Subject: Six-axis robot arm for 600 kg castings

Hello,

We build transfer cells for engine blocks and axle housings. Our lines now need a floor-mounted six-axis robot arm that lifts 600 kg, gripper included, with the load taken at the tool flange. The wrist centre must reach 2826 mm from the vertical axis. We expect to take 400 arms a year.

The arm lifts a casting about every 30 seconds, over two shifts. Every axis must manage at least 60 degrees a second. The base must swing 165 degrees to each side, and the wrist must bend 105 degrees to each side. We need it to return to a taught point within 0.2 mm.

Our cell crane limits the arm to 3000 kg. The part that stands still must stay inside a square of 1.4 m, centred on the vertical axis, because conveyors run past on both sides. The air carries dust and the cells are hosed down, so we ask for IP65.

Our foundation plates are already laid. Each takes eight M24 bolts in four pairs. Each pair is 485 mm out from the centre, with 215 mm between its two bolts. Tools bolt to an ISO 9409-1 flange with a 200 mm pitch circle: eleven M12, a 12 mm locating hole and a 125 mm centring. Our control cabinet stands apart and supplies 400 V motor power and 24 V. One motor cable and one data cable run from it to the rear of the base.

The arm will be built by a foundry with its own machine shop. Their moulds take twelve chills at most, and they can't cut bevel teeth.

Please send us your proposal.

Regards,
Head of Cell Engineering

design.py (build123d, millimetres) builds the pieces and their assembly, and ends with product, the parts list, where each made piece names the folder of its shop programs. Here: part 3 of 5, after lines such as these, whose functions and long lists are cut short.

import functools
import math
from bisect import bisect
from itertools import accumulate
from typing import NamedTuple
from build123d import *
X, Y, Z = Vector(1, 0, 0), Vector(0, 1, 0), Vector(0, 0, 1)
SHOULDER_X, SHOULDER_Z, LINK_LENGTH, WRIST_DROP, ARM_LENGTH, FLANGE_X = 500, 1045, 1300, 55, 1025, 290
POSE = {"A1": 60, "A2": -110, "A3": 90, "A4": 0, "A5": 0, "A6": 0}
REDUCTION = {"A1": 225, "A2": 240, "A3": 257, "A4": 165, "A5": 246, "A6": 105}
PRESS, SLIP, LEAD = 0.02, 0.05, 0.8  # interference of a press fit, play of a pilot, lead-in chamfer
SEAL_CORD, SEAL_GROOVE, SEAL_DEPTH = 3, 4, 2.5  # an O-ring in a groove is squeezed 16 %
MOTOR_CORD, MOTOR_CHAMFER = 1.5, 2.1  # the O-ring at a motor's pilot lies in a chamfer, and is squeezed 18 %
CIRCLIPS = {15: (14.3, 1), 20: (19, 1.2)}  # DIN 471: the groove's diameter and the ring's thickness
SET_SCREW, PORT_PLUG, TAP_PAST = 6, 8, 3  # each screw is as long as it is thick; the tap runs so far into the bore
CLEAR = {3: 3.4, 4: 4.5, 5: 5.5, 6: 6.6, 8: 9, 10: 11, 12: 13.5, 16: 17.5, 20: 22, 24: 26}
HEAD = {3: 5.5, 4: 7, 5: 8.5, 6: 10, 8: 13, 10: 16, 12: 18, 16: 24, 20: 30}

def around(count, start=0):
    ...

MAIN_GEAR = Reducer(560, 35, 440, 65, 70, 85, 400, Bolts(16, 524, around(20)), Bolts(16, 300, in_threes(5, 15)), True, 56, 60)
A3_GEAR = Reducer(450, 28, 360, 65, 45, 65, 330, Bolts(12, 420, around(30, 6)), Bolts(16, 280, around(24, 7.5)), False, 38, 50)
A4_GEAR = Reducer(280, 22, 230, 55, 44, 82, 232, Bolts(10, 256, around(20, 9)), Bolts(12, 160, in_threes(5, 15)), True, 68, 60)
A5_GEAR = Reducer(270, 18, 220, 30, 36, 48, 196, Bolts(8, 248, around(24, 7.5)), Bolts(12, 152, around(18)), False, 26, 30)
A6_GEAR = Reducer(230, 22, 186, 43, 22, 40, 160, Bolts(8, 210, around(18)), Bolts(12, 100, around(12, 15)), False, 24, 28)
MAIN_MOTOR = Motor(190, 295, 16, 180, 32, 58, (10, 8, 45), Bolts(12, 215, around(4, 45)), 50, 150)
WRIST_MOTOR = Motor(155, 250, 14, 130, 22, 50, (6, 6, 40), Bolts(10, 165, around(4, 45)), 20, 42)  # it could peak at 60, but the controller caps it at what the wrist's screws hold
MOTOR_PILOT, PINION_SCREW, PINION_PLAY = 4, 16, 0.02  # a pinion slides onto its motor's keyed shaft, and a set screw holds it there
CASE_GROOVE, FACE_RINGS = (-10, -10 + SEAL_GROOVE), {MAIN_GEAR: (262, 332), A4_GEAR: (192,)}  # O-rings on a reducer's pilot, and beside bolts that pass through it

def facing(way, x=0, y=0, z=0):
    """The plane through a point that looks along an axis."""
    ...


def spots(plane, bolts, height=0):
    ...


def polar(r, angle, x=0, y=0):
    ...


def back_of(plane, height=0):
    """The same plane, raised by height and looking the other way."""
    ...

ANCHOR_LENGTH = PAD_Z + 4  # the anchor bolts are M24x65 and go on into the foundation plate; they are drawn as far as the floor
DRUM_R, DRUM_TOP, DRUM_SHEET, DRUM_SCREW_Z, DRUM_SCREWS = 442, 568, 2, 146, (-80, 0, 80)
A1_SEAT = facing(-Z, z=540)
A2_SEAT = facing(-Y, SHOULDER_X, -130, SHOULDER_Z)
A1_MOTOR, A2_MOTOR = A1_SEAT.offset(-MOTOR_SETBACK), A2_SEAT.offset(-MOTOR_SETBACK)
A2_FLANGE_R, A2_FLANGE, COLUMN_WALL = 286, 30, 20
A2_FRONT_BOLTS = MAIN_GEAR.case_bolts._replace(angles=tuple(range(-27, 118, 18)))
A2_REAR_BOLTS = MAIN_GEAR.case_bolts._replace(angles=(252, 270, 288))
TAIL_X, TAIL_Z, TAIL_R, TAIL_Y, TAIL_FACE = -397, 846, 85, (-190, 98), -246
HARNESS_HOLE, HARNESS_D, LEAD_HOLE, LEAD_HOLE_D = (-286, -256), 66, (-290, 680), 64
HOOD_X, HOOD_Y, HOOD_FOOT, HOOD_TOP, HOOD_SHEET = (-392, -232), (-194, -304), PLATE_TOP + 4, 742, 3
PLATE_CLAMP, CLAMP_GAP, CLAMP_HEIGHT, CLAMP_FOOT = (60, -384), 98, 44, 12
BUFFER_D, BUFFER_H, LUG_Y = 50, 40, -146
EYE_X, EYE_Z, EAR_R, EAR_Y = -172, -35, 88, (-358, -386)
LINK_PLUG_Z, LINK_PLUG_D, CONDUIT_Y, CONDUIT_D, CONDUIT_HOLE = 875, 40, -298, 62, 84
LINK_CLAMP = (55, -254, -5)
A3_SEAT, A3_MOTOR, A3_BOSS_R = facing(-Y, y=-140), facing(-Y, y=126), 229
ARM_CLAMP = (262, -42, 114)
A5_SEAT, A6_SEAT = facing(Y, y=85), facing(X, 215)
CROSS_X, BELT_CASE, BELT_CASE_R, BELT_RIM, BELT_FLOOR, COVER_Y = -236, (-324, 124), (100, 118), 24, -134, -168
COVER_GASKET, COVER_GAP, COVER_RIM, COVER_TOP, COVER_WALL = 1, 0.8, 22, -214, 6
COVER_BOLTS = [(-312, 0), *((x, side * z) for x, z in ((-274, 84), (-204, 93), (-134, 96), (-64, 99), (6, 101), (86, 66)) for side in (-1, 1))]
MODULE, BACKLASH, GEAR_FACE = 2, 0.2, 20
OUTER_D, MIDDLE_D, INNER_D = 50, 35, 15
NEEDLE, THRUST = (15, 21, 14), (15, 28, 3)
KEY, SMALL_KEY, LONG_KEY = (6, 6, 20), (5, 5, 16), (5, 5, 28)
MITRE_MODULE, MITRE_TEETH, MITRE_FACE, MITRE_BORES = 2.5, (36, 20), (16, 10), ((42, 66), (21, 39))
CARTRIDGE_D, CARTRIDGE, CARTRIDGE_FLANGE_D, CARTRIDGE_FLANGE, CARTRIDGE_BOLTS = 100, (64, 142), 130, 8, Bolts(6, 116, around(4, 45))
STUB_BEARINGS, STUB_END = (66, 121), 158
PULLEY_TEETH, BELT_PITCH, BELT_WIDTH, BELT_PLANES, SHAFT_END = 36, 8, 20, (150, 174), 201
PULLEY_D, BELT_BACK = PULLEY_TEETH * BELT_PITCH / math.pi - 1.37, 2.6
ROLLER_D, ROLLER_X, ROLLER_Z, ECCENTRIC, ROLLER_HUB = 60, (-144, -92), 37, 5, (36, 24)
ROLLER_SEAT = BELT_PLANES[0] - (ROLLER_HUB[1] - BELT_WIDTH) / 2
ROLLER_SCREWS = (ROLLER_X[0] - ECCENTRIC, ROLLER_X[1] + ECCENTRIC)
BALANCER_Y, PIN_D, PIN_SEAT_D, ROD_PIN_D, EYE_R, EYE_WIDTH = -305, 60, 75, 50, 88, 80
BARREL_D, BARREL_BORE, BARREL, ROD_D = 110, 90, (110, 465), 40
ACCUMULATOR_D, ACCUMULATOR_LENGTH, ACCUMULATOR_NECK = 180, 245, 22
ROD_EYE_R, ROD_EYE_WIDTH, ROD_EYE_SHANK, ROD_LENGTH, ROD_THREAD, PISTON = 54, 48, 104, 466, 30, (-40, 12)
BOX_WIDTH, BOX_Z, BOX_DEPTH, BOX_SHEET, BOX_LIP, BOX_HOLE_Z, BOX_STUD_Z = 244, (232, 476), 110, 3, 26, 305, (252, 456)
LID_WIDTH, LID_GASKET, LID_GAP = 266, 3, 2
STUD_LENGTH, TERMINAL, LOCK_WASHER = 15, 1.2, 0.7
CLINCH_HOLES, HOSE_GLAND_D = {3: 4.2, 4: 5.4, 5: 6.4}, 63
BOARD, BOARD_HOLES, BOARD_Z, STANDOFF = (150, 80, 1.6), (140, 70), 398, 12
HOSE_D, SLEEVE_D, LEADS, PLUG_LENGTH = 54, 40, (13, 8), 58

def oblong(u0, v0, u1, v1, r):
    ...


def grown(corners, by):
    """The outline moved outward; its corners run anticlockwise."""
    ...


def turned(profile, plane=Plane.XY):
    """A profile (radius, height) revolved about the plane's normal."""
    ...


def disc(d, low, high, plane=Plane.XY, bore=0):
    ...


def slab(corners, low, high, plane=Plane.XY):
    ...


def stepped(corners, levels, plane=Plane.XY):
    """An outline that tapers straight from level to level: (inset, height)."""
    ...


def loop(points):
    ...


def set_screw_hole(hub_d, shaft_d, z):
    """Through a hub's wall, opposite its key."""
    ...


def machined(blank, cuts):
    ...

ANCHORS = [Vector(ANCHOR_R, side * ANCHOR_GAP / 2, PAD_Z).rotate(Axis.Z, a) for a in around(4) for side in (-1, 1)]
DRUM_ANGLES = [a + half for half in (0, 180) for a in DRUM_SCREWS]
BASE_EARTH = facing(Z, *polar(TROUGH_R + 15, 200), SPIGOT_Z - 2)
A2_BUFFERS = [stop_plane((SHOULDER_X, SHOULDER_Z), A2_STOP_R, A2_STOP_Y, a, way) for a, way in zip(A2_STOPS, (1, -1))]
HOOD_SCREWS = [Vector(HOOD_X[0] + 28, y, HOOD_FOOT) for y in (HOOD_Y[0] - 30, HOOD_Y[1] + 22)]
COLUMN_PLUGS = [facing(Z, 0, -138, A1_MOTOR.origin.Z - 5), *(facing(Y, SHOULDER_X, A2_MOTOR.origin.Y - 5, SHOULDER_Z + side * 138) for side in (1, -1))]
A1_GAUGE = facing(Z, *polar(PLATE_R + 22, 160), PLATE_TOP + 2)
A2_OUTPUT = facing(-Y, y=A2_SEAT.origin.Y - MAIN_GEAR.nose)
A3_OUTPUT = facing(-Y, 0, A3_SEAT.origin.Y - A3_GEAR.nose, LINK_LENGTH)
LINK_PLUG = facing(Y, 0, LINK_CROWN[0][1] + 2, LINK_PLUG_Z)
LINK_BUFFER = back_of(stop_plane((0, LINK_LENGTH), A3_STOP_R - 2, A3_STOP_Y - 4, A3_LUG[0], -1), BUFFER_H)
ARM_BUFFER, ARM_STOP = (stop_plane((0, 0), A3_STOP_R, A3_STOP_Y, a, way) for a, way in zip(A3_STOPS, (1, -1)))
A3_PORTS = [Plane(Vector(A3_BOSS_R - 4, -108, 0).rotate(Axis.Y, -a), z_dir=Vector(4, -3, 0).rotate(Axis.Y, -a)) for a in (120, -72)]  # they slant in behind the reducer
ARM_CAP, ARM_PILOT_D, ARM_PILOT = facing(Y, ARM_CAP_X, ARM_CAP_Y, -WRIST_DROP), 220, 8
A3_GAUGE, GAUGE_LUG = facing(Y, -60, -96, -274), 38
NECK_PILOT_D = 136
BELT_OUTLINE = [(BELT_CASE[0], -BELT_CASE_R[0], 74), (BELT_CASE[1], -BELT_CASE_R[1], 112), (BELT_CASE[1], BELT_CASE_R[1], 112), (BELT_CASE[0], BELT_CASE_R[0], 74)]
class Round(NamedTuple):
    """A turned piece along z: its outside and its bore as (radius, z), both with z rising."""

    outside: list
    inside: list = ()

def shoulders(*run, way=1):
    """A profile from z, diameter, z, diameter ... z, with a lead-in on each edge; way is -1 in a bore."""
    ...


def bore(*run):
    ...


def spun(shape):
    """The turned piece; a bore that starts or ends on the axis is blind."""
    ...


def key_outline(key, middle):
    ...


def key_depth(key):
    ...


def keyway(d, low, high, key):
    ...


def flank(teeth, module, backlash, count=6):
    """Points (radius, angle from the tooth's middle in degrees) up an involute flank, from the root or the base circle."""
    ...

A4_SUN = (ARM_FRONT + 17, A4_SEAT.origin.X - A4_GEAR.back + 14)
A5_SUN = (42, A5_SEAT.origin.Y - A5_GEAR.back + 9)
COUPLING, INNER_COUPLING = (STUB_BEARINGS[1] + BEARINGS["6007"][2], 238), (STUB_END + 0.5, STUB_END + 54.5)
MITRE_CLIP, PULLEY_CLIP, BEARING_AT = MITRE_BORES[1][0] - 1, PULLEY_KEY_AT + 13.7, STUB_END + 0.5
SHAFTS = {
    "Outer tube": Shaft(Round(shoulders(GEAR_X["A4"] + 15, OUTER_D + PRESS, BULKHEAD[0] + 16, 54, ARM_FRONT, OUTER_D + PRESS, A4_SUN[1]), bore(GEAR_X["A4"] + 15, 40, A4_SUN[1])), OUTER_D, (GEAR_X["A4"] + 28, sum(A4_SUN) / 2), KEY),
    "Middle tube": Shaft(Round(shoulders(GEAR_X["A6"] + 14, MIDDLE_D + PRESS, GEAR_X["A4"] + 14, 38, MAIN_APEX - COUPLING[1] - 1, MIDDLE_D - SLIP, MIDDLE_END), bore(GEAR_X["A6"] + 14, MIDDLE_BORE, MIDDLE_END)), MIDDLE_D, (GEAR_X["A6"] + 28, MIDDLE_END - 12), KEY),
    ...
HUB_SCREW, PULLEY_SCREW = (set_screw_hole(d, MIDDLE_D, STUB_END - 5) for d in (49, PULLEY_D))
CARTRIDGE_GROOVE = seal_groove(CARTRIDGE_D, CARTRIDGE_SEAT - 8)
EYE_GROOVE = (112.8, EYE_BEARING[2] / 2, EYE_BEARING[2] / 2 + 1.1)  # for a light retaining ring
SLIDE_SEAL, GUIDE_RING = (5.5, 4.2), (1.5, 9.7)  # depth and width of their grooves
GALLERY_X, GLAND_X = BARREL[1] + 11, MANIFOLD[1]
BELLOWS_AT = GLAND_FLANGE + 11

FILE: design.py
class Folded(NamedTuple):
    """A strip with parallel bends: the corners of its outer face, which turn anticlockwise, across plane, its holes and reamed seats (place, diameter), and its windows (place, width, height)."""

    corners: list
    plane: Plane
    width: float
    sheet: float
    holes: list
    seats: list = ()
    windows: list = ()


def folded(strip):
    inner = grown(strip.corners, -strip.sheet)
    for end, (a, b) in ((0, strip.corners[:2]), (-1, strip.corners[-2:])):
        inner[end] = tuple(Vector(strip.corners[end]) + Z.cross(Vector(b) - Vector(a)).normalized() * strip.sheet)[:2]
    bent = lambda points, r: [points[0], *((*p, r) for p in points[1:-1]), points[-1]]
    with BuildPart() as piece:
        add(slab(bent(strip.corners, 2.5 * strip.sheet) + bent(inner, 1.5 * strip.sheet)[::-1], 0, strip.width, strip.plane))
        add([disc(d, -strip.sheet - 0.5, 0.5, plane) for plane, d in [*strip.holes, *strip.seats]] + [slab(oblong(-w / 2, -h / 2, w / 2, h / 2, 2), -strip.sheet - 0.5, 0.5, plane) for plane, w, h in strip.windows], mode=Mode.SUBTRACT)
    return piece.part


# The connector box is drawn with x pointing to the rear. It is welded all round, and each of its screws ends in a closed nut.
BOX_FACE = DRUM_R + BOX_DEPTH
LID_FACE = BOX_FACE + LID_GAP + BOX_SHEET
BOX_EARTHS, LID_EARTH = [facing(Z, DRUM_R + 56, y, BOX_Z[0]) for y in (80, -80)], facing(-X, LID_FACE, -72, 428)
LID_SCREWS = [(y, z) for y in (-100, 100) for z in (BOX_Z[0] + BOX_LIP - 9, BOX_Z[1] - BOX_LIP + 9)]
BOARD_SCREWS = [(y * BOARD_HOLES[0] / 2, BOARD_Z + z * BOARD_HOLES[1] / 2) for y in (-1, 1) for z in (-1, 1)]
MOTOR_PORT, DATA_PORT = facing(X, LID_FACE, 14, 332), facing(X, LID_FACE, -72, 332)
MOTOR_PORT_SCREWS, DATA_PORT_SCREWS = [(y, z) for y in (-16, 16) for z in (-65, 65)], [(y, z) for y in (-18, 18) for z in (-18, 18)]
PORT_NUTS = [port.shift_origin(port.from_local_coords(p)) for port, points in ((MOTOR_PORT, MOTOR_PORT_SCREWS), (DATA_PORT, DATA_PORT_SCREWS)) for p in points]
SIDE_BACK = math.sqrt(DRUM_R ** 2 - (BOX_WIDTH / 2) ** 2) + 0.2  # the box's sides steady it on the drum
SIDE_OUTLINE = [(SIDE_BACK, BOX_Z[0], 2), (BOX_FACE, BOX_Z[0], 2.5 * BOX_SHEET), (BOX_FACE, BOX_Z[1], 2.5 * BOX_SHEET), (SIDE_BACK, BOX_Z[1], 2)]
LID_GASKET_OUTLINE, LID_GASKET_WINDOW = (oblong(inset - BOX_WIDTH / 2, BOX_Z[0] + rim, BOX_WIDTH / 2 - inset, BOX_Z[1] - rim, 3) for inset, rim in ((-BOX_SHEET, 8), (8, BOX_LIP)))
STRIPS = {
    "Connector box": Folded([(BOX_FACE, BOX_Z[1] - BOX_LIP), (BOX_FACE, BOX_Z[1]), (DRUM_R, BOX_Z[1]), (DRUM_R, BOX_Z[0]), (BOX_FACE, BOX_Z[0]), (BOX_FACE, BOX_Z[0] + BOX_LIP)], facing(-Y, y=BOX_WIDTH / 2), BOX_WIDTH, BOX_SHEET,
                            [(facing(-X, DRUM_R, 0, BOX_HOLE_Z), HOSE_GLAND_D + 0.5)],
                            [*((facing(-X, DRUM_R, 0, z), 6) for z in BOX_STUD_Z), *((back_of(plane), 6) for plane in BOX_EARTHS), *((facing(-X, DRUM_R, y, z), CLINCH_HOLES[3]) for y, z in BOARD_SCREWS), *((facing(X, BOX_FACE, y, z), CLINCH_HOLES[5]) for y, z in LID_SCREWS)]),
    "Box lid": Folded([(DRUM_R - 8, -LID_WIDTH / 2), (LID_FACE, -LID_WIDTH / 2), (LID_FACE, LID_WIDTH / 2), (DRUM_R - 8, LID_WIDTH / 2)], Plane.XY.offset(BOX_Z[0]), BOX_Z[1] - BOX_Z[0], BOX_SHEET,
                      [*((facing(X, LID_FACE, y, z), CLEAR[5]) for y, z in LID_SCREWS), (DATA_PORT, 26)], [*((place, CLINCH_HOLES[4]) for place in PORT_NUTS), (back_of(LID_EARTH), 6)], [(MOTOR_PORT, 35, 112)]),
    "Cable hood": Folded([(HOOD_X[1], HOOD_TOP - 56), (HOOD_X[0] + 74, HOOD_TOP), (HOOD_X[0], HOOD_TOP), (HOOD_X[0], HOOD_FOOT), (HOOD_X[0] + 48, HOOD_FOOT)], facing(-Y, y=HOOD_Y[0]), HOOD_Y[0] - HOOD_Y[1], HOOD_SHEET,
                         [(facing(-Z, *point), 9) for point in HOOD_SCREWS])}


def make_connector_box():
    return folded(STRIPS["Connector box"])


def make_box_lid():
    return folded(STRIPS["Box lid"])


def make_box_side():
    with BuildPart() as side:
        add(slab(SIDE_OUTLINE, 0, BOX_SHEET))
    return side.part


def make_lid_gasket():
    with BuildPart() as gasket:
        add(slab(LID_GASKET_OUTLINE, 0, LID_GASKET))
        add([slab(LID_GASKET_WINDOW, -1, LID_GASKET + 1), *(disc(CLEAR[5], -1, LID_GASKET + 1, facing(Z, *p)) for p in LID_SCREWS)], mode=Mode.SUBTRACT)
    return gasket.part


def make_cable_hood():
    return folded(STRIPS["Cable hood"])


def make_cover_gasket():
    with BuildPart() as gasket:
        add(slab(grown(BELT_OUTLINE, -1), 0, COVER_GASKET))
        add([slab(grown(BELT_OUTLINE, -BELT_RIM), -1, 2), *(disc(7, -1, 2, facing(Z, *p)) for p in COVER_BOLTS)], mode=Mode.SUBTRACT)
    return gasket.part


def make_resolver_board():
    with BuildPart() as board:
        with BuildSketch():
            Rectangle(*BOARD[:2])
            with GridLocations(*BOARD_HOLES, 2, 2):
                Circle(1.6, mode=Mode.SUBTRACT)
        extrude(amount=BOARD[2])
    return board.part


# ---------------------------------------------------------------- Bought units and standard parts


def reducer_levels(gear):
    """Where a reducer's planets, input plate, two discs, output plate and seal begin."""
    return [round(-gear.back + share * (gear.back + gear.front)) for share in (0, 0.15, 0.38, 0.51, 0.64, 0.86)]


def reducer_radii(gear):
    """The radii of the bearing seats, the pin ring, the carrier's plates and the cranks."""
    ring = round(gear.body_d * 0.455)
    plate = max(round(gear.body_d * 0.385), gear.output_bolts.pcd / 2 + HEAD[gear.output_bolts.m] / 2 + (2 if gear.through else 0))
    return ring, (ring + plate) / 2 + 1, plate, max(round(plate * 0.5), gear.bore / 2 + 24)


def carrier_posts(gear, low, high, play=0):
    plate, half = reducer_radii(gear)[2], 37 if gear.through else 22
    inner = gear.output_bolts.pcd / 2 - gear.output_bolts.m if gear.through else plate * 0.6
    post = turned([(inner - play, low), (plate - 3 + play, low), (plate - 3 + play, high), (inner - play, high)]) & slab([(0, 0), polar(600, -half - play), polar(600, half + play)], low - 1, high + 1)
    return [post.rotate(Axis.Z, a) for a in around(3)]


def crank_places(gear):
    return [facing(Z, *polar(reducer_radii(gear)[3], a)) for a in around(3, 60)]


def crank_d(gear):
    return round(gear.body_d / 11)

def reducer_case(gear):
    _, _, discs, _, plate, _ = reducer_levels(gear)
    ring, pins, *_ = reducer_radii(gear)
    body, flange, bolts = gear.body_d / 2, gear.flange_d / 2, gear.case_bolts
    nose = [(body, gear.flange), (body, gear.front)] if gear.front > gear.flange else []
    with BuildPart() as case:
        add(turned([(ring, -gear.back), (body - 1, -gear.back), (body, 1 - gear.back), (body, 0), (flange, 0), (flange, gear.flange), *nose, (ring, gear.front), (ring, plate), (pins, plate), (pins, discs), (ring, discs)]))
        add([disc(CLEAR[bolts.m], -1, gear.flange + 1, facing(Z, *p)) for p in spots(Plane.XY, bolts)], mode=Mode.SUBTRACT)
        add(disc(gear.flange_d, *CASE_GROOVE, bore=gear.body_d - 2 * SEAL_DEPTH), mode=Mode.SUBTRACT)
        if gear is MAIN_GEAR:
            add([disc(bolts.m, -1, gear.flange + 1, facing(Z, *p)) for p in spots(Plane.XY, A2_FRONT_BOLTS)], mode=Mode.SUBTRACT)
    return case.part


def reducer_carrier(gear):
    _, top, discs, _, output, seal = reducer_levels(gear)
    plate, bolts, hole = reducer_radii(gear)[2], gear.output_bolts, gear.bore / 2
    recess = [(NECK_PILOT_D / 2, gear.nose), (NECK_PILOT_D / 2, gear.nose - 33), (hole, gear.nose - 33)] if gear is A4_GEAR else [(0, gear.nose), (0, gear.nose - 8), (hole, gear.nose - 8)]
    with BuildPart() as carrier:
        add(turned([(hole, output), (plate, output), (plate, gear.front + 1), (gear.output_d / 2, gear.front + 1), (gear.output_d / 2, gear.nose - 1), (gear.output_d / 2 - 1, gear.nose), *recess]))
        add([*carrier_posts(gear, discs, output), disc(2 * plate, top, discs, bore=gear.bore)])
        add([disc(crank_d(gear), top - 1, seal - 2, place) for place in crank_places(gear)], mode=Mode.SUBTRACT)
        add([disc(CLEAR[bolts.m], top - 1, gear.nose + 1, facing(Z, *p)) if gear.through else disc(bolts.m, gear.nose - 2 * bolts.m, gear.nose + 1, facing(Z, *p)) for p in spots(Plane.XY, bolts)], mode=Mode.SUBTRACT)
        for d in FACE_RINGS.get(gear, ()):
            add(disc(d + SEAL_CORD + SEAL_GROOVE, gear.nose - SEAL_DEPTH, gear.nose + 1, bore=d + SEAL_CORD - SEAL_GROOVE), mode=Mode.SUBTRACT)
        if gear is A4_GEAR:
            add([disc(9, gear.nose - 14, gear.nose - 3, facing(Z, *polar(gear.output_d / 2 - 1, a))) for a in around(36)], mode=Mode.SUBTRACT)
    return carrier.part


def cycloid_disc(gear):
    _, _, low, middle, high, _ = reducer_levels(gear)
    pins, lobes, thick = reducer_radii(gear)[1], 23, min(middle - low, high - middle) - 1
    points = [Vector(*polar(pins - 2.2 + 1.5 * math.cos(math.radians(lobes * a)), a)) for a in around(4 * lobes)]
    with BuildPart() as wheel:
        add(Solid.extrude(Face(loop(points)), Z * thick))
        add([*carrier_posts(gear, -1, thick + 1, 1.5), disc(gear.bore, -1, thick + 1), *(disc(crank_d(gear), -1, thick + 1, place) for place in crank_places(gear))], mode=Mode.SUBTRACT)
    return wheel.part


def reducer_crank(gear):
    """A crank with its planet gear, whose teeth aren't drawn."""
    planet, top, _, _, _, seal = reducer_levels(gear)
    return spun(Round(shoulders(planet + 1, 2 * reducer_radii(gear)[3] - gear.sun_d - 1, top - 1, crank_d(gear), seal - 2)))


def reducer_bearing(gear):
    _, top, discs, *_ = reducer_levels(gear)
    ring, _, plate, _ = reducer_radii(gear)
    high = min(discs - top, reducer_levels(gear)[5] - reducer_levels(gear)[4]) - 1
    return turned([(plate + 0.04, 0, 2), (ring, 0), (ring, high), (plate + 0.04, high, 2)])


def reducer_seal(gear):
    ring, _, plate, _ = reducer_radii(gear)
    return lip_seal(2 * plate, 2 * ring, gear.front - reducer_levels(gear)[5] - 1)


def lip_seal(d, outside, width):
    return turned([(d / 2, 0), (d / 2 + 1.5, 0), (d / 2 + 2.5, width - 2), (outside / 2 - 2, width - 2), (outside / 2 - 2, 0), (outside / 2, 0), (outside / 2, width), (d / 2 + 1, width)])


def shaft_seal(d, outside, width):
    """Its lip is drawn as it is before the shaft spreads it."""
    return lip_seal(d - 0.6, outside, width)


A3_SUN = A3_MOTOR.origin.Y - A3_SEAT.origin.Y - A3_GEAR.back
INPUT_GEARS = {  # outside, bore, key seat
    "Main": (shoulders(2, MAIN_GEAR.sun_d, 56), MAIN_MOTOR.shaft_d + PINION_PLAY, (2, 56), MAIN_MOTOR.key),
    "A3": (shoulders(2, 50, 66, 36, A3_SUN - 22, 40, A3_SUN - 2, A3_GEAR.sun_d, A3_SUN + 16), MAIN_MOTOR.shaft_d + PINION_PLAY, (2, 60), MAIN_MOTOR.key),
    "A4": (shoulders(A4_SUN[0], A4_GEAR.sun_d, A4_SUN[1]), OUTER_D, A4_SUN, KEY),
    "A5": (shoulders(-A5_SUN[1], A5_GEAR.sun_d, -A5_SUN[0]), INNER_D - PRESS, (-A5_SUN[1], -A5_SUN[0]), SMALL_KEY),
    "A6": (shoulders(COUPLING[0], 49, STUB_END + 8, A6_GEAR.sun_d, A6_SEAT.origin.X - A6_GEAR.back + 9), MIDDLE_D, (COUPLING[0], STUB_END + 1), KEY)}
INPUT_SCREWS = {"Main": set_screw_hole(MAIN_GEAR.sun_d, MAIN_MOTOR.shaft_d, PINION_SCREW), "A3": set_screw_hole(50, MAIN_MOTOR.shaft_d, PINION_SCREW), "A5": set_screw_hole(A5_GEAR.sun_d, INNER_D, -A5_SUN[0] - 6), "A6": HUB_SCREW}


def input_gear(name):
    outside, d, seat, key = INPUT_GEARS[name]
    with BuildPart() as gear:
        add(machined(spun(Round(outside)), [INPUT_SCREWS[name]] if name in INPUT_SCREWS else []))
        add([disc(d, *seat), keyway(d, *seat, key)], mode=Mode.SUBTRACT)
    return gear.part


def motor_outline(motor, inset=0):
    """The square body, with a channel at each corner for its screw."""
    half, cut = motor.side / 2 - inset, motor.bolts.pcd / 8 ** 0.5 - HEAD[motor.bolts.m] / 2 - 3 - inset
    return [(*tuple(Vector(u, v).rotate(Axis.Z, a))[:2], r) for a in around(4) for u, v, r in ((half, cut - 6, 4), (cut + 3, cut + 3, 8), (cut - 6, half, 4))]


def motor_levels(motor):
    """The rear cover's joint, the rear bearing, the brake and the stator's two ends."""
    joint = 42 - motor.length
    return joint, joint + 2, joint + 18, joint + 62, -motor.flange - 18


def motor_housing(motor):
    half, (joint, bearing, brake, _, _), room = motor.side / 2, motor_levels(motor), motor.side * 0.39
    with BuildPart() as housing:
        add([slab(oblong(-half, -half, half, half, 12), -motor.flange, 0), slab(motor_outline(motor, 1.5), joint, -motor.flange), disc(motor.pilot_d, 0, MOTOR_PILOT)])
        seat = motor.shaft_d + 6
        add(turned([(0, MOTOR_PILOT), (motor.shaft_d, MOTOR_PILOT), (motor.shaft_d, -4), (seat, -4), (seat, -motor.flange - 4), (room, -motor.flange - 4), (room, brake), (seat, brake), (seat, joint), (0, joint)]), mode=Mode.SUBTRACT)
        add([disc(CLEAR[motor.bolts.m], -motor.flange - 1, 1, facing(Z, *p)) for p in spots(Plane.XY, motor.bolts)], mode=Mode.SUBTRACT)
    return housing.part


def motor_sockets(motor):
    """The mouths of the power and the resolver socket."""
    out, z = motor.side / 2 + 20, 21 - motor.length
    return [Plane((out, -32, z + 34), z_dir=Z), Plane((out, 28, z + 34), z_dir=Z)] if motor is WRIST_MOTOR else [Plane((out, 56, z + 4), z_dir=Y), Plane((out + 29, 16, z + 4), z_dir=Y)]


def motor_cover(motor):
    joint = motor_levels(motor)[0]
    with BuildPart() as cover:
        add(stepped(motor_outline(motor), [(3, 8 - motor.length), (0, 12 - motor.length), (0, joint)]))
        add(turned([(0, -motor.length), (20, -motor.length, 5), (26, 9 - motor.length), (0, 9 - motor.length)]))
        for mouth in motor_sockets(motor):
            elbow = mouth.origin - mouth.z_dir * 32
            add(disc(26, motor.side / 2 - 6, elbow.X + 14, facing(X, 0, elbow.Y, elbow.Z)))
            add(disc(23, -32, 0, mouth))
        add(disc(70, 14 - motor.length, joint), mode=Mode.SUBTRACT)
    return cover.part


def motor_rotor(motor):
    joint, _, _, low, high = motor_levels(motor)
    d = motor.shaft_d
    with BuildPart() as rotor:
        add(spun(Round(shoulders(joint - 22, 16, joint + 1, d + 3, low + 8, motor.side * 0.44, high - 8, d + 3, 2, d, motor.shaft))))
        add(slab(key_outline(motor.key, motor.shaft / 2 + 1), d / 2 - key_depth(motor.key), d / 2 - key_depth(motor.key) + motor.key[1], facing(X)))
    return rotor.part


def motor_stator(motor):
    _, _, _, low, high = motor_levels(motor)
    room, gap = motor.side * 0.39, motor.side * 0.22 + 0.8
    return turned([(gap, low + 8), (gap + 4, low + 8), (gap + 4, low - 6, 5), (room - 6, low - 6, 5), (room - 6, low + 8), (room, low + 8), (room, high - 8), (room - 6, high - 8), (room - 6, high + 6, 5), (gap + 4, high + 6, 5), (gap + 4, high - 8), (gap, high - 8)])


def motor_brake(motor):
    brake = motor_levels(motor)[2]
    return disc(motor.side * 0.7, brake, brake + 32, bore=motor.shaft_d + 4)


def motor_resolver(motor):
    joint = motor_levels(motor)[0]
    return disc(70, joint - 22, joint - 4, bore=16.6)


def motor_bearing(motor):
    return disc(2 * motor.shaft_d + 12, 0, 14, bore=motor.shaft_d + 3.05)


def make_plug():
    """An M23 plug, whose nut screws onto the socket's last 10."""
    return spun(Round(shoulders(-10, 28, 12, 25, 46, 19, PLUG_LENGTH), [(11.5, -10), (11.5, 0), (0, 0)]))


def bearing_ring(size, outer):
    """One ring of a rolling bearing; the rolling elements are drawn as a bead on the inner ring."""
    low, high, width = size[0] / 2, size[1] / 2, size[2]
    middle, ball = (low + high) / 2, min((high - low) * 0.3, width * 0.4)
    with BuildPart() as ring:
        add(disc(2 * high, 0, width, bore=2 * middle + 1.2 * ball) if outer else disc(2 * middle - 1.2 * ball, 0, width, bore=2 * low))
        with Locations((0, 0, width / 2)):
            Torus(middle, ball + 0.03 * outer, mode=Mode.SUBTRACT if outer else Mode.ADD)
    return ring.part


def make_needle_bearing():
    return disc(NEEDLE[1], 0, NEEDLE[2], bore=NEEDLE[0] + 0.04)


def make_thrust_bearing():
    return disc(THRUST[1], 0, THRUST[2], bore=THRUST[0] + 0.04)


def make_circlip(d):
    groove, thick = CIRCLIPS[d]
    return disc(groove + 0.28 * d, 0, thick, facing(Z, 0.03 * d)) - [disc(groove, -1, 2), slab([(0, 0), (-d, 0.15 * d), (-d, -0.15 * d)], -1, 2)]


def make_retaining_ring():
    return disc(EYE_GROOVE[0], 0, 1, bore=105.6) - slab([(0, 0), (-70, 6), (-70, -6)], -1, 2)


def o_ring(d, cord):
    return Torus((d + cord) / 2, cord / 2)


def slide_seal(groove, runs_on):
    """A polyurethane seal in its groove, drawn as it is before the running face squeezes it."""
    way, half = math.copysign(1, runs_on - groove[0]), SLIDE_SEAL[1] / 2 - 0.3
    return turned([(groove[0] / 2, -half), (runs_on / 2 + way * 0.8, -half, 1.5), (runs_on / 2 + way * 0.8, half, 1.5), (groove[0] / 2, half)])


def guide_ring(groove, runs_on):
    small, large = sorted((groove[0], runs_on + math.copysign(0.04, groove[0] - runs_on)))
    return disc(large, 0.1 - GUIDE_RING[1] / 2, GUIDE_RING[1] / 2 - 0.1, bore=small) - slab([(0, -1), (large, -1), (large, 1), (0, 1)], -6, 6)


def make_key(key):
    return slab(key_outline(key, 0), 0, key[1], facing(X))


def mitre_gear(size):
    """A mitre gear whose cone's apex is the origin, with a tooth on +x."""
    # A stock gear, as the shop cuts no bevel teeth
    teeth, face, (low, high), d, key = MITRE_TEETH[size], MITRE_FACE[size], MITRE_BORES[size], (MIDDLE_D, INNER_D - PRESS)[size], (KEY, SMALL_KEY)[size]
    pitch, k = MITRE_MODULE * teeth / 2, 0.5 ** 0.5
    cone = pitch / k
    heel = lambda up, share=1: ((pitch + up * k) * share, (pitch - up * k) * share)
    toe, under = 1 - face / cone, -2.2 * MITRE_MODULE
    recess = [(heel(under, toe)[0], low)] if low > heel(under, toe)[1] else []
    hub = (49, 26)[size] / 2
    back = heel(under - 2)
    side = [(r - cone, math.radians(a) * r) for r, a in flank(teeth / k, MITRE_MODULE, 2 * BACKLASH, 4)]
    side = [(-1.25 * MITRE_MODULE, side[0][1]), *(p for p in side if p[0] > -1.2 * MITRE_MODULE), (1.4 * MITRE_MODULE, side[-1][1] - 0.45)]
    edge = [(*heel(up), math.degrees(half / heel(up)[0])) for up, half in side]
    outline = [Vector(*polar(r, a), z) for r, z, a in edge] + [Vector(*polar(r, 360 / teeth - a), z) for r, z, a in edge[::-1]]
    middle = Vector(*polar(k, 180 / teeth), k)
    gap = Solid.make_loft([Wire.make_polygon([p * (reach / p.dot(middle)) for p in outline]) for reach in (cone - face - 2, cone + 2)], ruled=True)
    with BuildPart() as gear:
        add(turned([(d / 2, low), *recess, heel(under, toe), heel(MITRE_MODULE, toe), heel(MITRE_MODULE), back, (hub, back[1]), (hub, high), (d / 2, high)]))
        add([gap.rotate(Axis.Z, a) for a in around(teeth)], mode=Mode.SUBTRACT)
        add(keyway(d, low - 4, high, key), mode=Mode.SUBTRACT)
    return gear.part


def belt_line(out):
    """The way round both pulleys and under the roller, so far outside the pulleys' rims."""
    wheels = [(Vector(), PULLEY_D / 2 + out), (Vector(ROLLER_X[1], ROLLER_Z), out - BELT_BACK - ROLLER_D / 2), (Vector(CROSS_X, 0), PULLEY_D / 2 + out)]
    spans = []
    for (a, ra), (b, rb) in zip(wheels, wheels[1:] + wheels[:1]):
        normal = (b - a).normalized().rotate(Axis.Z, -math.degrees(math.acos((ra - rb) / (b - a).length)))
        spans.append(Edge.make_line(a + normal * ra, b + normal * rb))
    return Wire([*spans, *(Edge.make_tangent_arc(span @ 1, span % 1, following @ 0) for span, following in zip(spans, spans[1:] + spans[:1]))])


def make_belt():
    """A toothed belt, drawn by its back."""
    return Solid.extrude(Face(belt_line(BELT_BACK), [belt_line(0)]), Z * BELT_WIDTH)


def make_tension_roller():
    high = ROLLER_HUB[1]
    return spun(Round([(ROLLER_D / 2 + 4, 0.5), (ROLLER_D / 2 + 4, 1.5), (ROLLER_D / 2, 1.5), (ROLLER_D / 2, high - 1.5), (ROLLER_D / 2 + 4, high - 1.5), (ROLLER_D / 2 + 4, high - 0.5)], bore(0.5, ROLLER_HUB[0] + 0.04, high - 0.5)))


def make_roller_hub():
    """Its screw passes off centre, and a hexagon key turns it."""
    d, high = ROLLER_HUB
    return disc(d, 0, high) - [disc(CLEAR[8], -1, high + 1, facing(Z, ECCENTRIC)), slab(hexagon(6), high - 8, high, facing(Z, -9))]


def hexagon(across):
    return [polar(across / 3 ** 0.5, a) for a in around(6)]


@functools.cache
def make_screw(m, length):
    with BuildPart() as screw:
        add(turned([(0, -length), (m / 2 - 0.6, -length), (m / 2, 0.6 - length), (m / 2, 0), (HEAD[m] / 2, 0), (HEAD[m] / 2, 0.9 * m), (HEAD[m] * 0.44, m), (0, m)]))
        add(slab(hexagon({3: 2.5, 4: 3, 5: 4, 6: 5, 8: 6, 10: 8, 12: 10, 16: 14}[m]), 0.45 * m, m), mode=Mode.SUBTRACT)
    return screw.part


def headless(m, length):
    return turned([(0, -length), (0.4 * m, -length), (m / 2, 0.1 * m - length), (m / 2, 0), (0, 0)]) - slab(hexagon(m / 2), -0.4 * length, 0)


def closed_nut(m, shank, body, length):
    """A self-clinching nut or standoff with a closed end: its shank lies below z = 0."""
    return turned([(m / 2, -shank), (CLINCH_HOLES[m] / 2, -shank), (CLINCH_HOLES[m] / 2, 0), (body / 2, 0), (body / 2, length), (0, length), (0, length - 1.5), (m / 2, length - 1.5)])


def make_standoff():
    return disc(CLINCH_HOLES[3], 0, STANDOFF) - disc(3, STANDOFF - 8, STANDOFF)


def make_ring_terminal():
    return disc(14, 0, TERMINAL) + slab([(0, -3), (18, -3), (18, 3), (0, 3)], 0, TERMINAL) + disc(8, 14, 28, facing(X, z=4.2)) - disc(6.4, -1, 2)


def make_lock_washer():
    """Its teeth, pressed flat, bite through the paint."""
    return disc(11, 0, LOCK_WASHER, bore=6.4) - [slab([(4.4, -0.3), (6, -0.3), (6, 0.3), (4.4, 0.3)], -1, 1).rotate(Axis.Z, a) for a in around(12)]


def make_hose_gland():
    return spun(Round(shoulders(-40, 76, 0, HOSE_GLAND_D, 14), bore(-40, HOSE_D + 0.5, 14)))


def make_gland_nut():
    return slab(hexagon(70), 0, 7) - disc(HOSE_GLAND_D, 0, 7)


def make_anchor_bolt():
    return fitting(24, ANCHOR_LENGTH, 36, 15)


def make_anchor_washer():
    return disc(44, 0, 4, bore=25)


def ribbed_cap(d, head, high, deep):
    """A hollow plug for a bore of diameter d, with three barbs."""
    barbs = [point for z in (-deep + 1, -deep + 4, -deep + 7) for point in ((d / 2 - 0.4, z), (d / 2 + 1.4, z + 2), (d / 2 - 0.4, z + 2))]
    return turned([(0, 0), (d / 2 - 3, 0), (d / 2 - 3, -deep), (d / 2 - 0.4, -deep), *barbs, (d / 2 - 0.4, 0), (head / 2, 0), (head / 2, high, 1.5), (0, high)])


def fitting(m, length, across, high, *top):
    """A threaded stem under a hexagon, with a round body above it: diameter, height, diameter, height ..."""
    with BuildPart() as piece:
        add([spun(Round(shoulders(-length, m, 0.9))), slab(hexagon(across), 0, high)])
        if top:
            add(spun(Round(shoulders(high - 1, *top))))
    return piece.part


def make_nut():
    return slab(hexagon(10), 0, 5.2) - disc(6, 0, 6)


def make_buffer():
    return turned([(0, -14), (4.4, -14), (5, -13.4), (5, 0), (BUFFER_D / 2 - 0.5, 0), (BUFFER_D / 2 - 2, BUFFER_H, 5), (0, BUFFER_H)])


def make_accumulator():
    r, end = ACCUMULATOR_D / 2, ACCUMULATOR_NECK + ACCUMULATOR_LENGTH
    shell = lambda wall: [(22 - wall, ACCUMULATOR_NECK + wall), (r - wall, ACCUMULATOR_NECK + wall + 1, 66 - wall), (r - wall, end - wall - 1, 74 - wall), (12 - wall, end - wall)]
    with BuildPart() as vessel:
        add(turned([(5, -16), (10.4, -16), (11, -15.4), (11, 0), (22, 0), *shell(0), (12, end + 14, 2), (0, end + 14), (0, end - 8), *shell(8)[::-1], (5, ACCUMULATOR_NECK + 8)]))
        add(slab(hexagon(46), 2, 16) - disc(30, 0, 20))
    return vessel.part


def make_pressure_gauge():
    return fitting(18, 12, 24, 10, 30, 16, 66, 42) - disc(58, 39, 43)


def make_bellows(length):
    """Its folds are deep enough for the whole stroke; both cuffs are stretched on."""
    folds, cuff = 8, BELLOWS_AT + 9
    step = (length - cuff - 10) / (2 * folds)
    line = [(44 if k % 2 else 22, cuff + k * step) for k in range(1, 2 * folds)]
    ends = lambda out: ([(32.5 + out, BELLOWS_AT), (32.5 + out, cuff)], [(ROD_D / 2 - 0.5 + out, length - 10), (ROD_D / 2 - 0.5 + out, length)])
    return turned(ends(0)[0] + line + ends(0)[1] + (ends(2.5)[0] + [(r + 6, z) for r, z in line] + ends(2.5)[1])[::-1])


def make_band_clamp():
    return disc(71, 0, 6, bore=69.6)


def make_grommet():
    # Guards the leads where they enter the column
    r = LEAD_HOLE_D / 2
    return turned([(r - 5, 3), (r - 5, -COLUMN_WALL), (r - 1, -COLUMN_WALL), (r + 1, 3 - COLUMN_WALL), (r + 1, 0), (r + 5, 0), (r + 5, 3)])


def make_conduit_clamp():
    r, half = CONDUIT_D / 2, CLAMP_GAP / 2
    outline = [(-half - 11, 0), (half + 11, 0), (half + 11, CLAMP_FOOT), (r + 9, CLAMP_FOOT), (r + 9, CLAMP_HEIGHT + r + 9, r + 8), (-r - 9, CLAMP_HEIGHT + r + 9, r + 8), (-r - 9, CLAMP_FOOT), (-half - 11, CLAMP_FOOT)]
    with BuildPart() as clamp:
        add(slab(outline, -16, 16, facing(-Y)))
        add([disc(CONDUIT_D, -17, 17, facing(Y, z=CLAMP_HEIGHT)), *(disc(CLEAR[8], -1, CLAMP_FOOT + 1, facing(Z, x)) for x in (-half, half))], mode=Mode.SUBTRACT)
    return clamp.part


def panel_connector(points, body, high, insert):
    reach = [max(abs(p[k]) for p in points) + 6 for k in (0, 1)]
    with BuildPart() as connector:
        add([slab(oblong(-reach[0], -reach[1], *reach, 4), 0, 5), slab(body, 5, high), slab(insert, -14, 0)])
        add([slab(grown(body, -3), high - 16, high), *(disc(CLEAR[4], -1, 6, facing(Z, *p)) for p in points)], mode=Mode.SUBTRACT)
    return connector.part


# ---------------------------------------------------------------- The robot in its pose

BASE = Rot(0, 0, -90)
COLUMN = BASE * Rot(0, 0, -POSE["A1"])
LINK = COLUMN * Pos(SHOULDER_X, 0, SHOULDER_Z) * Rot(0, POSE["A2"] + 90, 0)
ARM = LINK * Pos(0, 0, LINK_LENGTH) * Rot(0, POSE["A3"] - 90, 0)
WRIST = ARM * Pos(ARM_LENGTH, 0, -WRIST_DROP) * Rot(POSE["A4"], 0, 0)
SWIVEL = WRIST * Rot(0, POSE["A5"], 0)
FLANGE = SWIVEL * Rot(POSE["A6"], 0, 0)
REAR = BASE * Rot(0, 0, 180)


def eye_reach(a2):
    """From the counterbalance's rear pivot to its rod pin."""
    return Vector(EYE_X, 0, EYE_Z).rotate(Axis.Y, a2 + 90) + Vector(SHOULDER_X - TAIL_X, 0, SHOULDER_Z - TAIL_Z)


REACH = eye_reach(POSE["A2"])
CYLINDER = COLUMN * Pos(TAIL_X, BALANCER_Y, TAIL_Z) * Rot(0, -math.degrees(math.atan2(REACH.Z, REACH.X)), 0)
ROD_START = REACH.length - ROD_EYE_SHANK - ROD_LENGTH
BELLOWS_LENGTH = ROD_START + ROD_LENGTH - GLAND_X

PAINTED, PLATED = "Painted screw", "Plated screw"
PLACES, BODIES, JOINS, SCREWS, RINGS, JOINTS, COUPLES, LOOPS, NAMED = {}, {"base": []}, [], {}, {}, [], [], [], {}


def at(frame, *point):
    return (frame * Pos(*point)).position


def along(frame, way=Z):
    return at(frame, *way) - frame.position


def on(frame, plane, turn=0):
    return frame * plane.location * Rot(0, 0, turn)


def copy_of(name, body, place):
    PLACES.setdefault(name, []).append(place)
    BODIES.setdefault(body, []).append(copy := f"{name}-{len(PLACES[name])}")
    return copy


def step(copies, way=None, travel=0):
    return {"put": copies, **({"from": way, "travel": travel} if way else {})}


def fit(name, body, place, way=None, travel=0, pressed_on=None):
    """Places one copy, and gives its step of the order; way is in the copy's own coordinates."""
    NAMED[name] = copy_of(name, body, place)
    if pressed_on:
        JOINS.append([NAMED[name], pressed_on, "press"])
    return step([NAMED[name]], way and along(place, way), travel)


def routed(entry, *moves):
    """The step with its way in as several straight moves, from its place outward."""
    return {"put": entry["put"], "path": list(moves)}


def group(name, steps, way, travel):
    return [{"group": name, "steps": steps}, step([f"@{name}"], way, travel)]


def sprung_in(name, body, place):
    """A ring that is spread, or squeezed, into its groove."""
    return {**fit(name, body, place), "in_place": "opened"}


def seal(d, body, place, z, cord=SEAL_CORD):
    RINGS[name := f"O-ring {d:g}x{cord:g}"] = f"ORING {d:g}x{cord:g}"
    return sprung_in(name, body, place * Pos(0, 0, z))


def circlip(d, body, place, z):
    return sprung_in(f"Circlip {d}", body, place * Pos(0, 0, z))


def set_screw(hole, body, place):
    """It goes down its hole until it bears on the shaft."""
    return fit("Set screw", body, on(place, Plane(hole.points[0] - hole.way * (hole.depth - TAP_PAST - SET_SCREW), z_dir=hole.way)), Z, hole.depth)


# Every screw, plug and rod thread is set with thread locker, which also seals it
def screws(m, length, body, frame, points, way, kind="Screw"):
    SCREWS[name := f"{kind} M{m}x{length}"] = (m, length, kind)
    return step([copy_of(name, body, on(frame, Plane(point, z_dir=way))) for point in points], along(frame, way), length + 1)


def bolt_circle(bolts, length, body, place, height, way=Z, kind="Screw"):
    return screws(bolts.m, length, body, place, spots(Plane.XY, bolts, height), way, kind)


def sideways(bolts, length, body, place, height, reach):
    """A bolt circle whose screws are brought in from the side."""
    return [routed(screws(bolts.m, length, body, place, [p], Z), along(place, Z * (length + 1)), along(place, Vector(p.X, p.Y).normalized() * reach)) for p in spots(Plane.XY, bolts, height)]


def key(shaft, index, body, place, name):
    """The key in one of a shaft's seats."""
    size = SHAFTS[shaft]
    return fit("Key " + "x".join(map(str, size.key_at(index))), body, place * Pos(size.d / 2 - key_depth(size.key), 0, size.keys[index]), X, 8, name)


def bearing(size, place, inner, outer, way, travel):
    """A bearing's two rings, each pressed onto (body, copy), or clamped where the copy is None."""
    rings = [copy_of(f"Bearing {size} {ring} ring", body, place) for ring, (body, _) in (("inner", inner), ("outer", outer))]
    JOINS.extend([ring, seat, "press"] for ring, (_, seat) in zip(rings, (inner, outer)) if seat)
    return step(rings, along(place, way), travel)


def hinge(name, parent, body, place, way=Z, **more):
    JOINTS.append({"name": name, "type": "hinge", "on": parent, "moves": body, "at": place.position, "axis": along(place, way), **more})


def couple(follows, drive, between, **more):
    COUPLES.append({"follows": follows, "drive": drive, "between": between, **more})


def reducer(axis, size, gear, case, output, way, travel):
    """A reducer with its O-rings and without its input gear; case and output are (body, place)."""
    _, _, first, second, plate, lip = reducer_levels(gear)
    high = reducer_bearing(gear).bounding_box().size.Z
    copies = [copy_of(f"{size} reducer case", *case), copy_of(f"{size} reducer carrier", *output),
              *(copy_of(f"{size} reducer disc", output[0], output[1] * Pos(0, 0, z + 0.5) * Rot(0, 0, turn)) for z, turn in ((first, 0), (second, 120))),
              *(copy_of(f"{size} reducer crank", output[0], on(output[1], plane)) for plane in crank_places(gear)),
              *(copy_of(f"{size} reducer bearing", case[0], case[1] * Pos(0, 0, z)) for z in (first - high, plate)), copy_of(f"{size} reducer seal", case[0], case[1] * Pos(0, 0, lip))]
    NAMED[f"{axis} planet"] = copies[4]
    rings = [seal(gear.body_d - 2 * SEAL_DEPTH, *case, sum(CASE_GROOVE) / 2), *(seal(d, *output, gear.nose - SEAL_DEPTH + SEAL_CORD / 2) for d in FACE_RINGS.get(gear, ()))]
    return group(f"{axis} reducer", [step(copies), *rings], along(case[1], way), travel)


def servo(axis, size, motor, body, place, turn, pinion, lock, travel):
    """A motor gets its O-ring and pinion on the bench, goes in along its shaft, and is screwed on and plugged in."""
    rotor, shaft = f"{axis} rotor", place * Rot(0, 0, turn)
    parts = [copy_of(f"{size} motor {part}", body, place) for part in ("housing", "cover", "stator", "brake", "resolver")]
    parts += [copy_of(f"{size} motor bearing", body, place * Pos(0, 0, z)) for z in (-18, motor_levels(motor)[1])] + [copy_of(f"{size} motor rotor", rotor, shaft)]
    bench = [step(parts), seal(motor.pilot_d, body, place, 0.4 * MOTOR_CORD, MOTOR_CORD), fit(pinion, rotor, shaft, Z, motor.shaft + 2), set_screw(lock, rotor, shaft)]
    NAMED.update({f"{axis} motor": [parts[0], parts[-1]], f"{axis} pinion": NAMED[pinion], f"{axis} sockets": [on(place, mouth) for mouth in motor_sockets(motor)]})
    hinge(rotor, body, rotor, place)
    return [*group(f"{axis} motor", bench, along(place, -Z), travel), bolt_circle(motor.bolts, 35 if motor is MAIN_MOTOR else 30, body, place, -motor.flange, -Z),
            *(routed(fit("Motor plug", body, mouth), along(mouth, Z * 12), *{"A1": [Z * 400], "A2": [along(place, -Z * 200)]}.get(axis, [])) for mouth in NAMED[f"{axis} sockets"])]


def clamp(body, place):
    return [fit("Conduit clamp", body, place, Z, 10), screws(8, 25, body, place, [Vector(side * CLAMP_GAP / 2, 0, CLAMP_FOOT) for side in (-1, 1)], Z)]


def screwed_in(name, body, frame, planes, travel=18):
    return [fit(name, body, on(frame, plane), Z, travel) for plane in planes]


# The protective earth runs from the motor connector to a stud in the box, from a second stud to the lid, and from the box's lower fixing stud to the base
BASE_TERMINAL, LID_TERMINAL = on(BASE, BASE_EARTH, 106), on(REAR, LID_EARTH.offset(BOX_SHEET), 90)
BOX_TERMINALS = [on(REAR, plane.offset(BOX_SHEET), turn) for plane, turn in zip(BOX_EARTHS, (-90, 90))]
DRUM_STUDS = [facing(-X, DRUM_R - DRUM_SHEET - 0.06, 0, z) for z in BOX_STUD_Z]
DRUM_TERMINAL = on(REAR, DRUM_STUDS[0], 90)


def earth_point(place, *moves, nut=True):
    """A lock washer, a ring terminal and their nut, each brought in by the same moves."""
    parts = [("Lock washer", 0), ("Ring terminal", LOCK_WASHER), ("Nut M6", LOCK_WASHER + TERMINAL)][:2 + nut]
    return [routed(fit(name, "base", place * Pos(0, 0, z)), *(moves or [along(place, Z * STUD_LENGTH)])) for name, z in parts]


def base_and_column():
    a1_case, a1_output = on(COLUMN, A1_SEAT), on(BASE, A1_SEAT)
    steps = [fit("Base", "base", BASE), *screwed_in("Anchor washer", "base", BASE, [facing(Z, *p) for p in ANCHORS]), *screwed_in("Anchor bolt", "base", BASE, [facing(Z, *(p + Z * 4)) for p in ANCHORS], ANCHOR_LENGTH + 2),
             *earth_point(BASE_TERMINAL, nut=False), screws(6, 12, "base", BASE_TERMINAL, [Z * (LOCK_WASHER + TERMINAL)], Z, PLATED),
             *reducer("A1", "Main", MAIN_GEAR, ("column", a1_case), ("base", a1_output), -Z, 20), bolt_circle(MAIN_GEAR.output_bolts, 150, "base", a1_output, reducer_levels(MAIN_GEAR)[1], -Z),
             fit("Column", "column", COLUMN, Z, 90),
             *sideways(MAIN_GEAR.case_bolts, 60, "column", a1_case, MAIN_GEAR.flange, 280),
             *screwed_in("Screw plug", "column", COLUMN, COLUMN_PLUGS, 420),
             *servo("A1", "Main", MAIN_MOTOR, "column", on(COLUMN, A1_MOTOR, 90), 0, "Main reducer input gear", INPUT_SCREWS["Main"], 620),
             *screwed_in("Buffer", "column", COLUMN, A2_BUFFERS), *screwed_in("Gauge cartridge", "column", COLUMN, [A1_GAUGE]),
             *clamp("column", COLUMN * Pos(*PLATE_CLAMP, HOOD_FOOT) * Rot(0, 0, 90))]
    couple("A1 rotor", "A1", [NAMED["A1 pinion"], NAMED["A1 planet"]], ratio=-REDUCTION["A1"], unit=True)
    return steps

def drum_and_box():
    inside, board = DRUM_R + BOX_SHEET, on(REAR, facing(X, DRUM_R + STANDOFF, 0, BOARD_Z))
    box = [fit("Connector box", "base", REAR)]
    clinched = lambda name, planes, way, host: [fit(name, "base", on(REAR, plane), way, STUD_LENGTH + 2, NAMED[host]) for plane in planes]
    box += [*clinched("Standoff", [facing(X, DRUM_R, y, z) for y, z in BOARD_SCREWS], -Z, "Connector box"), *clinched("Stud", [*(facing(-X, inside, 0, z) for z in BOX_STUD_Z), *BOX_EARTHS], -Z, "Connector box"),
            *clinched("Closed nut M5", [facing(-X, BOX_FACE - BOX_SHEET, y, z) for y, z in LID_SCREWS], Z, "Connector box")]
    for y, way in ((-BOX_WIDTH / 2, Z), (BOX_WIDTH / 2 + BOX_SHEET, -Z)):
        box.append(fit("Box side", "base", on(REAR, facing(-Y, y=y)), way, 10))
        JOINS.append([NAMED["Box side"], NAMED["Connector box"], "weld"])
    box += [fit("Hose gland", "base", on(REAR, facing(X, DRUM_R, 0, BOX_HOLE_Z)), -Z, 16), fit("Gland nut", "base", on(REAR, facing(X, inside, 0, BOX_HOLE_Z)), Z, 14),
            fit("Rear drum", "base", REAR, -X, 50), *earth_point(DRUM_TERMINAL), fit("Nut M6", "base", on(REAR, DRUM_STUDS[1]), Z, STUD_LENGTH),
            *(entry for place in BOX_TERMINALS for entry in earth_point(place, Z * 40, along(REAR, X * 100))),
            fit("Resolver board", "base", board, Z, 30), screws(3, 8, "base", REAR, [Vector(DRUM_R + STANDOFF + BOARD[2], y, z) for y, z in BOARD_SCREWS], X)]
    lid = [fit("Box lid", "base", REAR), *clinched("Closed nut M4", [back_of(plane, -BOX_SHEET) for plane in PORT_NUTS], Z, "Box lid"), *clinched("Stud", [LID_EARTH], -Z, "Box lid"), *earth_point(LID_TERMINAL),
           fit("Lid gasket", "base", on(REAR, facing(X, BOX_FACE + LID_GAP - LID_GASKET)), -Z, 20)]
    JOINS.append([NAMED["Lid gasket"], NAMED["Box lid"], "glue"])  # self-adhesive
    for name, port, points in (("Motor connector", MOTOR_PORT, MOTOR_PORT_SCREWS), ("Data connector", DATA_PORT, DATA_PORT_SCREWS)):
        lid += [fit(name, "base", on(REAR, port), Z, 20), screws(4, 12, "base", on(REAR, port), [Vector(*p, 5) for p in points], Z)]
    box += [*group("lid", lid, along(REAR, X), 130), screws(5, 16, "base", REAR, [Vector(LID_FACE, y, z) for y, z in LID_SCREWS], X)]
    return [*group("rear drum", box, along(REAR, X), 480), fit("Front drum", "base", BASE, X, 480),
            *(screws(6, 12, "base", BASE, [Vector(*polar(DRUM_R, a), DRUM_SCREW_Z)], X.rotate(Axis.Z, a), PLATED) for a in DRUM_ANGLES)]


def link_arm():
    case, output = on(COLUMN, A2_SEAT), on(LINK, A2_OUTPUT.offset(-MAIN_GEAR.nose))
    bench = [fit("Link arm", "link", LINK), *reducer("A2", "Main", MAIN_GEAR, ("column", case), ("link", output), -Z, 90), bolt_circle(MAIN_GEAR.output_bolts, 150, "link", output, reducer_levels(MAIN_GEAR)[1], -Z),
             fit("Link plug", "link", on(LINK, LINK_PLUG), Z, 15, NAMED["Link arm"]), *screwed_in("Buffer", "link", LINK, [LINK_BUFFER]), *clamp("link", on(LINK, facing(-Y, *LINK_CLAMP)))]
    steps = [*group("link arm", bench, along(case), 120), bolt_circle(A2_FRONT_BOLTS, 50, "column", case, 8 - A2_FLANGE, -Z, PAINTED), bolt_circle(A2_REAR_BOLTS, 60, "column", case, MAIN_GEAR.flange, Z, PAINTED),
             *servo("A2", "Main", MAIN_MOTOR, "column", on(COLUMN, A2_MOTOR, 180), 0, "Main reducer input gear", INPUT_SCREWS["Main"], 420)]
    couple("A2 rotor", "A2", [NAMED["A2 pinion"], NAMED["A2 planet"]], ratio=-REDUCTION["A2"], unit=True)
    return steps


def arm():
    case, output = on(ARM, A3_SEAT), on(LINK, A3_OUTPUT.offset(-A3_GEAR.nose))
    bench = [fit("Arm", "arm", ARM), fit("Shaft seal", "arm", case * Pos(0, 0, -A3_GEAR.back - 15), Z, 100, NAMED["Arm"]),
             *reducer("A3", "A3", A3_GEAR, ("arm", case), ("link", output), Z, 90), bolt_circle(A3_GEAR.case_bolts, 50, "arm", case, A3_GEAR.flange, kind=PAINTED),
             *screwed_in("Buffer", "arm", ARM, [ARM_BUFFER]), *screwed_in("Port plug", "arm", ARM, A3_PORTS), *screwed_in("Gauge cartridge", "arm", ARM, [A3_GAUGE], 13),
             fit("Arm cap", "arm", on(ARM, ARM_CAP), Z, 15, NAMED["Arm"]), *clamp("arm", ARM * Pos(ARM_CLAMP))]
    steps = [*group("arm", bench, along(case, -Z), 90), bolt_circle(A3_GEAR.output_bolts, 50, "link", output, A3_GEAR.nose + 26, kind=PAINTED),
             *servo("A3", "Main", MAIN_MOTOR, "arm", on(ARM, A3_MOTOR, 180), 0, "A3 reducer input gear", INPUT_SCREWS["A3"], 240)]
    couple("A3 rotor", "A3", [NAMED["A3 pinion"], NAMED["A3 planet"]], ratio=-REDUCTION["A3"], unit=True)
    return steps


def meshed(driver, way, teeth):
    """The place of the mitre gear along way that meshes with the one at driver."""
    first, tooth = along(driver), along(driver, X)
    lag = math.degrees(math.atan2(first.cross(way).dot(tooth), way.dot(tooth)))
    return Plane(driver.position, x_dir=first.rotate(Axis((0, 0, 0), way), 180 / teeth - lag), z_dir=way).location


def cartridge(name, body, place, turning, shaft):
    """A cartridge with its two bearings, hollow stub shaft and mitre gear, as it is built on the bench."""
    steps = [fit("Stub shaft", turning, shaft)]
    stub, steps = NAMED["Stub shaft"], steps + [fit("Cartridge", body, place, Z, 130), seal(CARTRIDGE_GROOVE[0], body, place, sum(CARTRIDGE_GROOVE[1:]) / 2)]
    steps += [bearing("6007", place * Pos(0, 0, z), (turning, stub), (body, NAMED["Cartridge"]), way, 45) for z, way in zip(STUB_BEARINGS, (-Z, Z))]
    steps += [key("Stub shaft", 0, turning, shaft, stub), fit("Large mitre gear", turning, shaft, -Z, 30, stub), routed(key("Stub shaft", 1, turning, shaft, stub), along(shaft, X * 5), along(shaft, Z * 30))]
    NAMED[f"{name} mitre"] = NAMED["Large mitre gear"]
    if name != "output":
        steps.append(fit("Needle bearing", turning, shaft * Pos(0, 0, MITRE_BORES[0][0] + 1), -Z, 30, stub))
    return steps


def cartridge_screws(body, place):
    return bolt_circle(CARTRIDGE_BOLTS, 16, body, place, CARTRIDGE[1])


def mitre_keepers(body, place):
    return [circlip(INNER_D, body, place, MITRE_CLIP), fit("Thrust bearing", body, place * Pos(0, 0, MITRE_BORES[1][1]), Z, 170)]


def belt_and_roller(k, place):
    """The inner belt (0) or the outer one (1), and the roller that tightens it; the outer roller stands on a sleeve."""
    name, high = f"{('A6', 'A5')[k]} roller", ROLLER_HUB[1]
    belt = place * Pos(0, 0, BELT_PLANES[1]) if k else place * Pos(CROSS_X, 0, BELT_PLANES[0] + BELT_WIDTH) * Rot(0, 180, 0)
    roller, foot = place * Pos(ROLLER_X[k], ROLLER_Z, ROLLER_SEAT + k * high) * Rot(0, 0, 180 * (1 - k)), place * Pos(ROLLER_SCREWS[k], ROLLER_Z, ROLLER_SEAT)
    steps = [{**fit("Toothed belt", "wrist", belt), "in_place": "wound"}]  # an endless belt, slipped on while it is slack
    if k:
        steps.append(fit("Roller sleeve", "wrist", foot, Z, 60))
    hinge(name, "wrist", name, roller)
    return [*steps, routed(step([copy_of("Roller hub", "wrist", roller), copy_of("Tension roller", name, roller)]), along(place, Y * 8), along(place, Z * 60)),
            screws(8, 35 + 25 * k, "wrist", foot, [Z * (k + 1) * high], Z)]
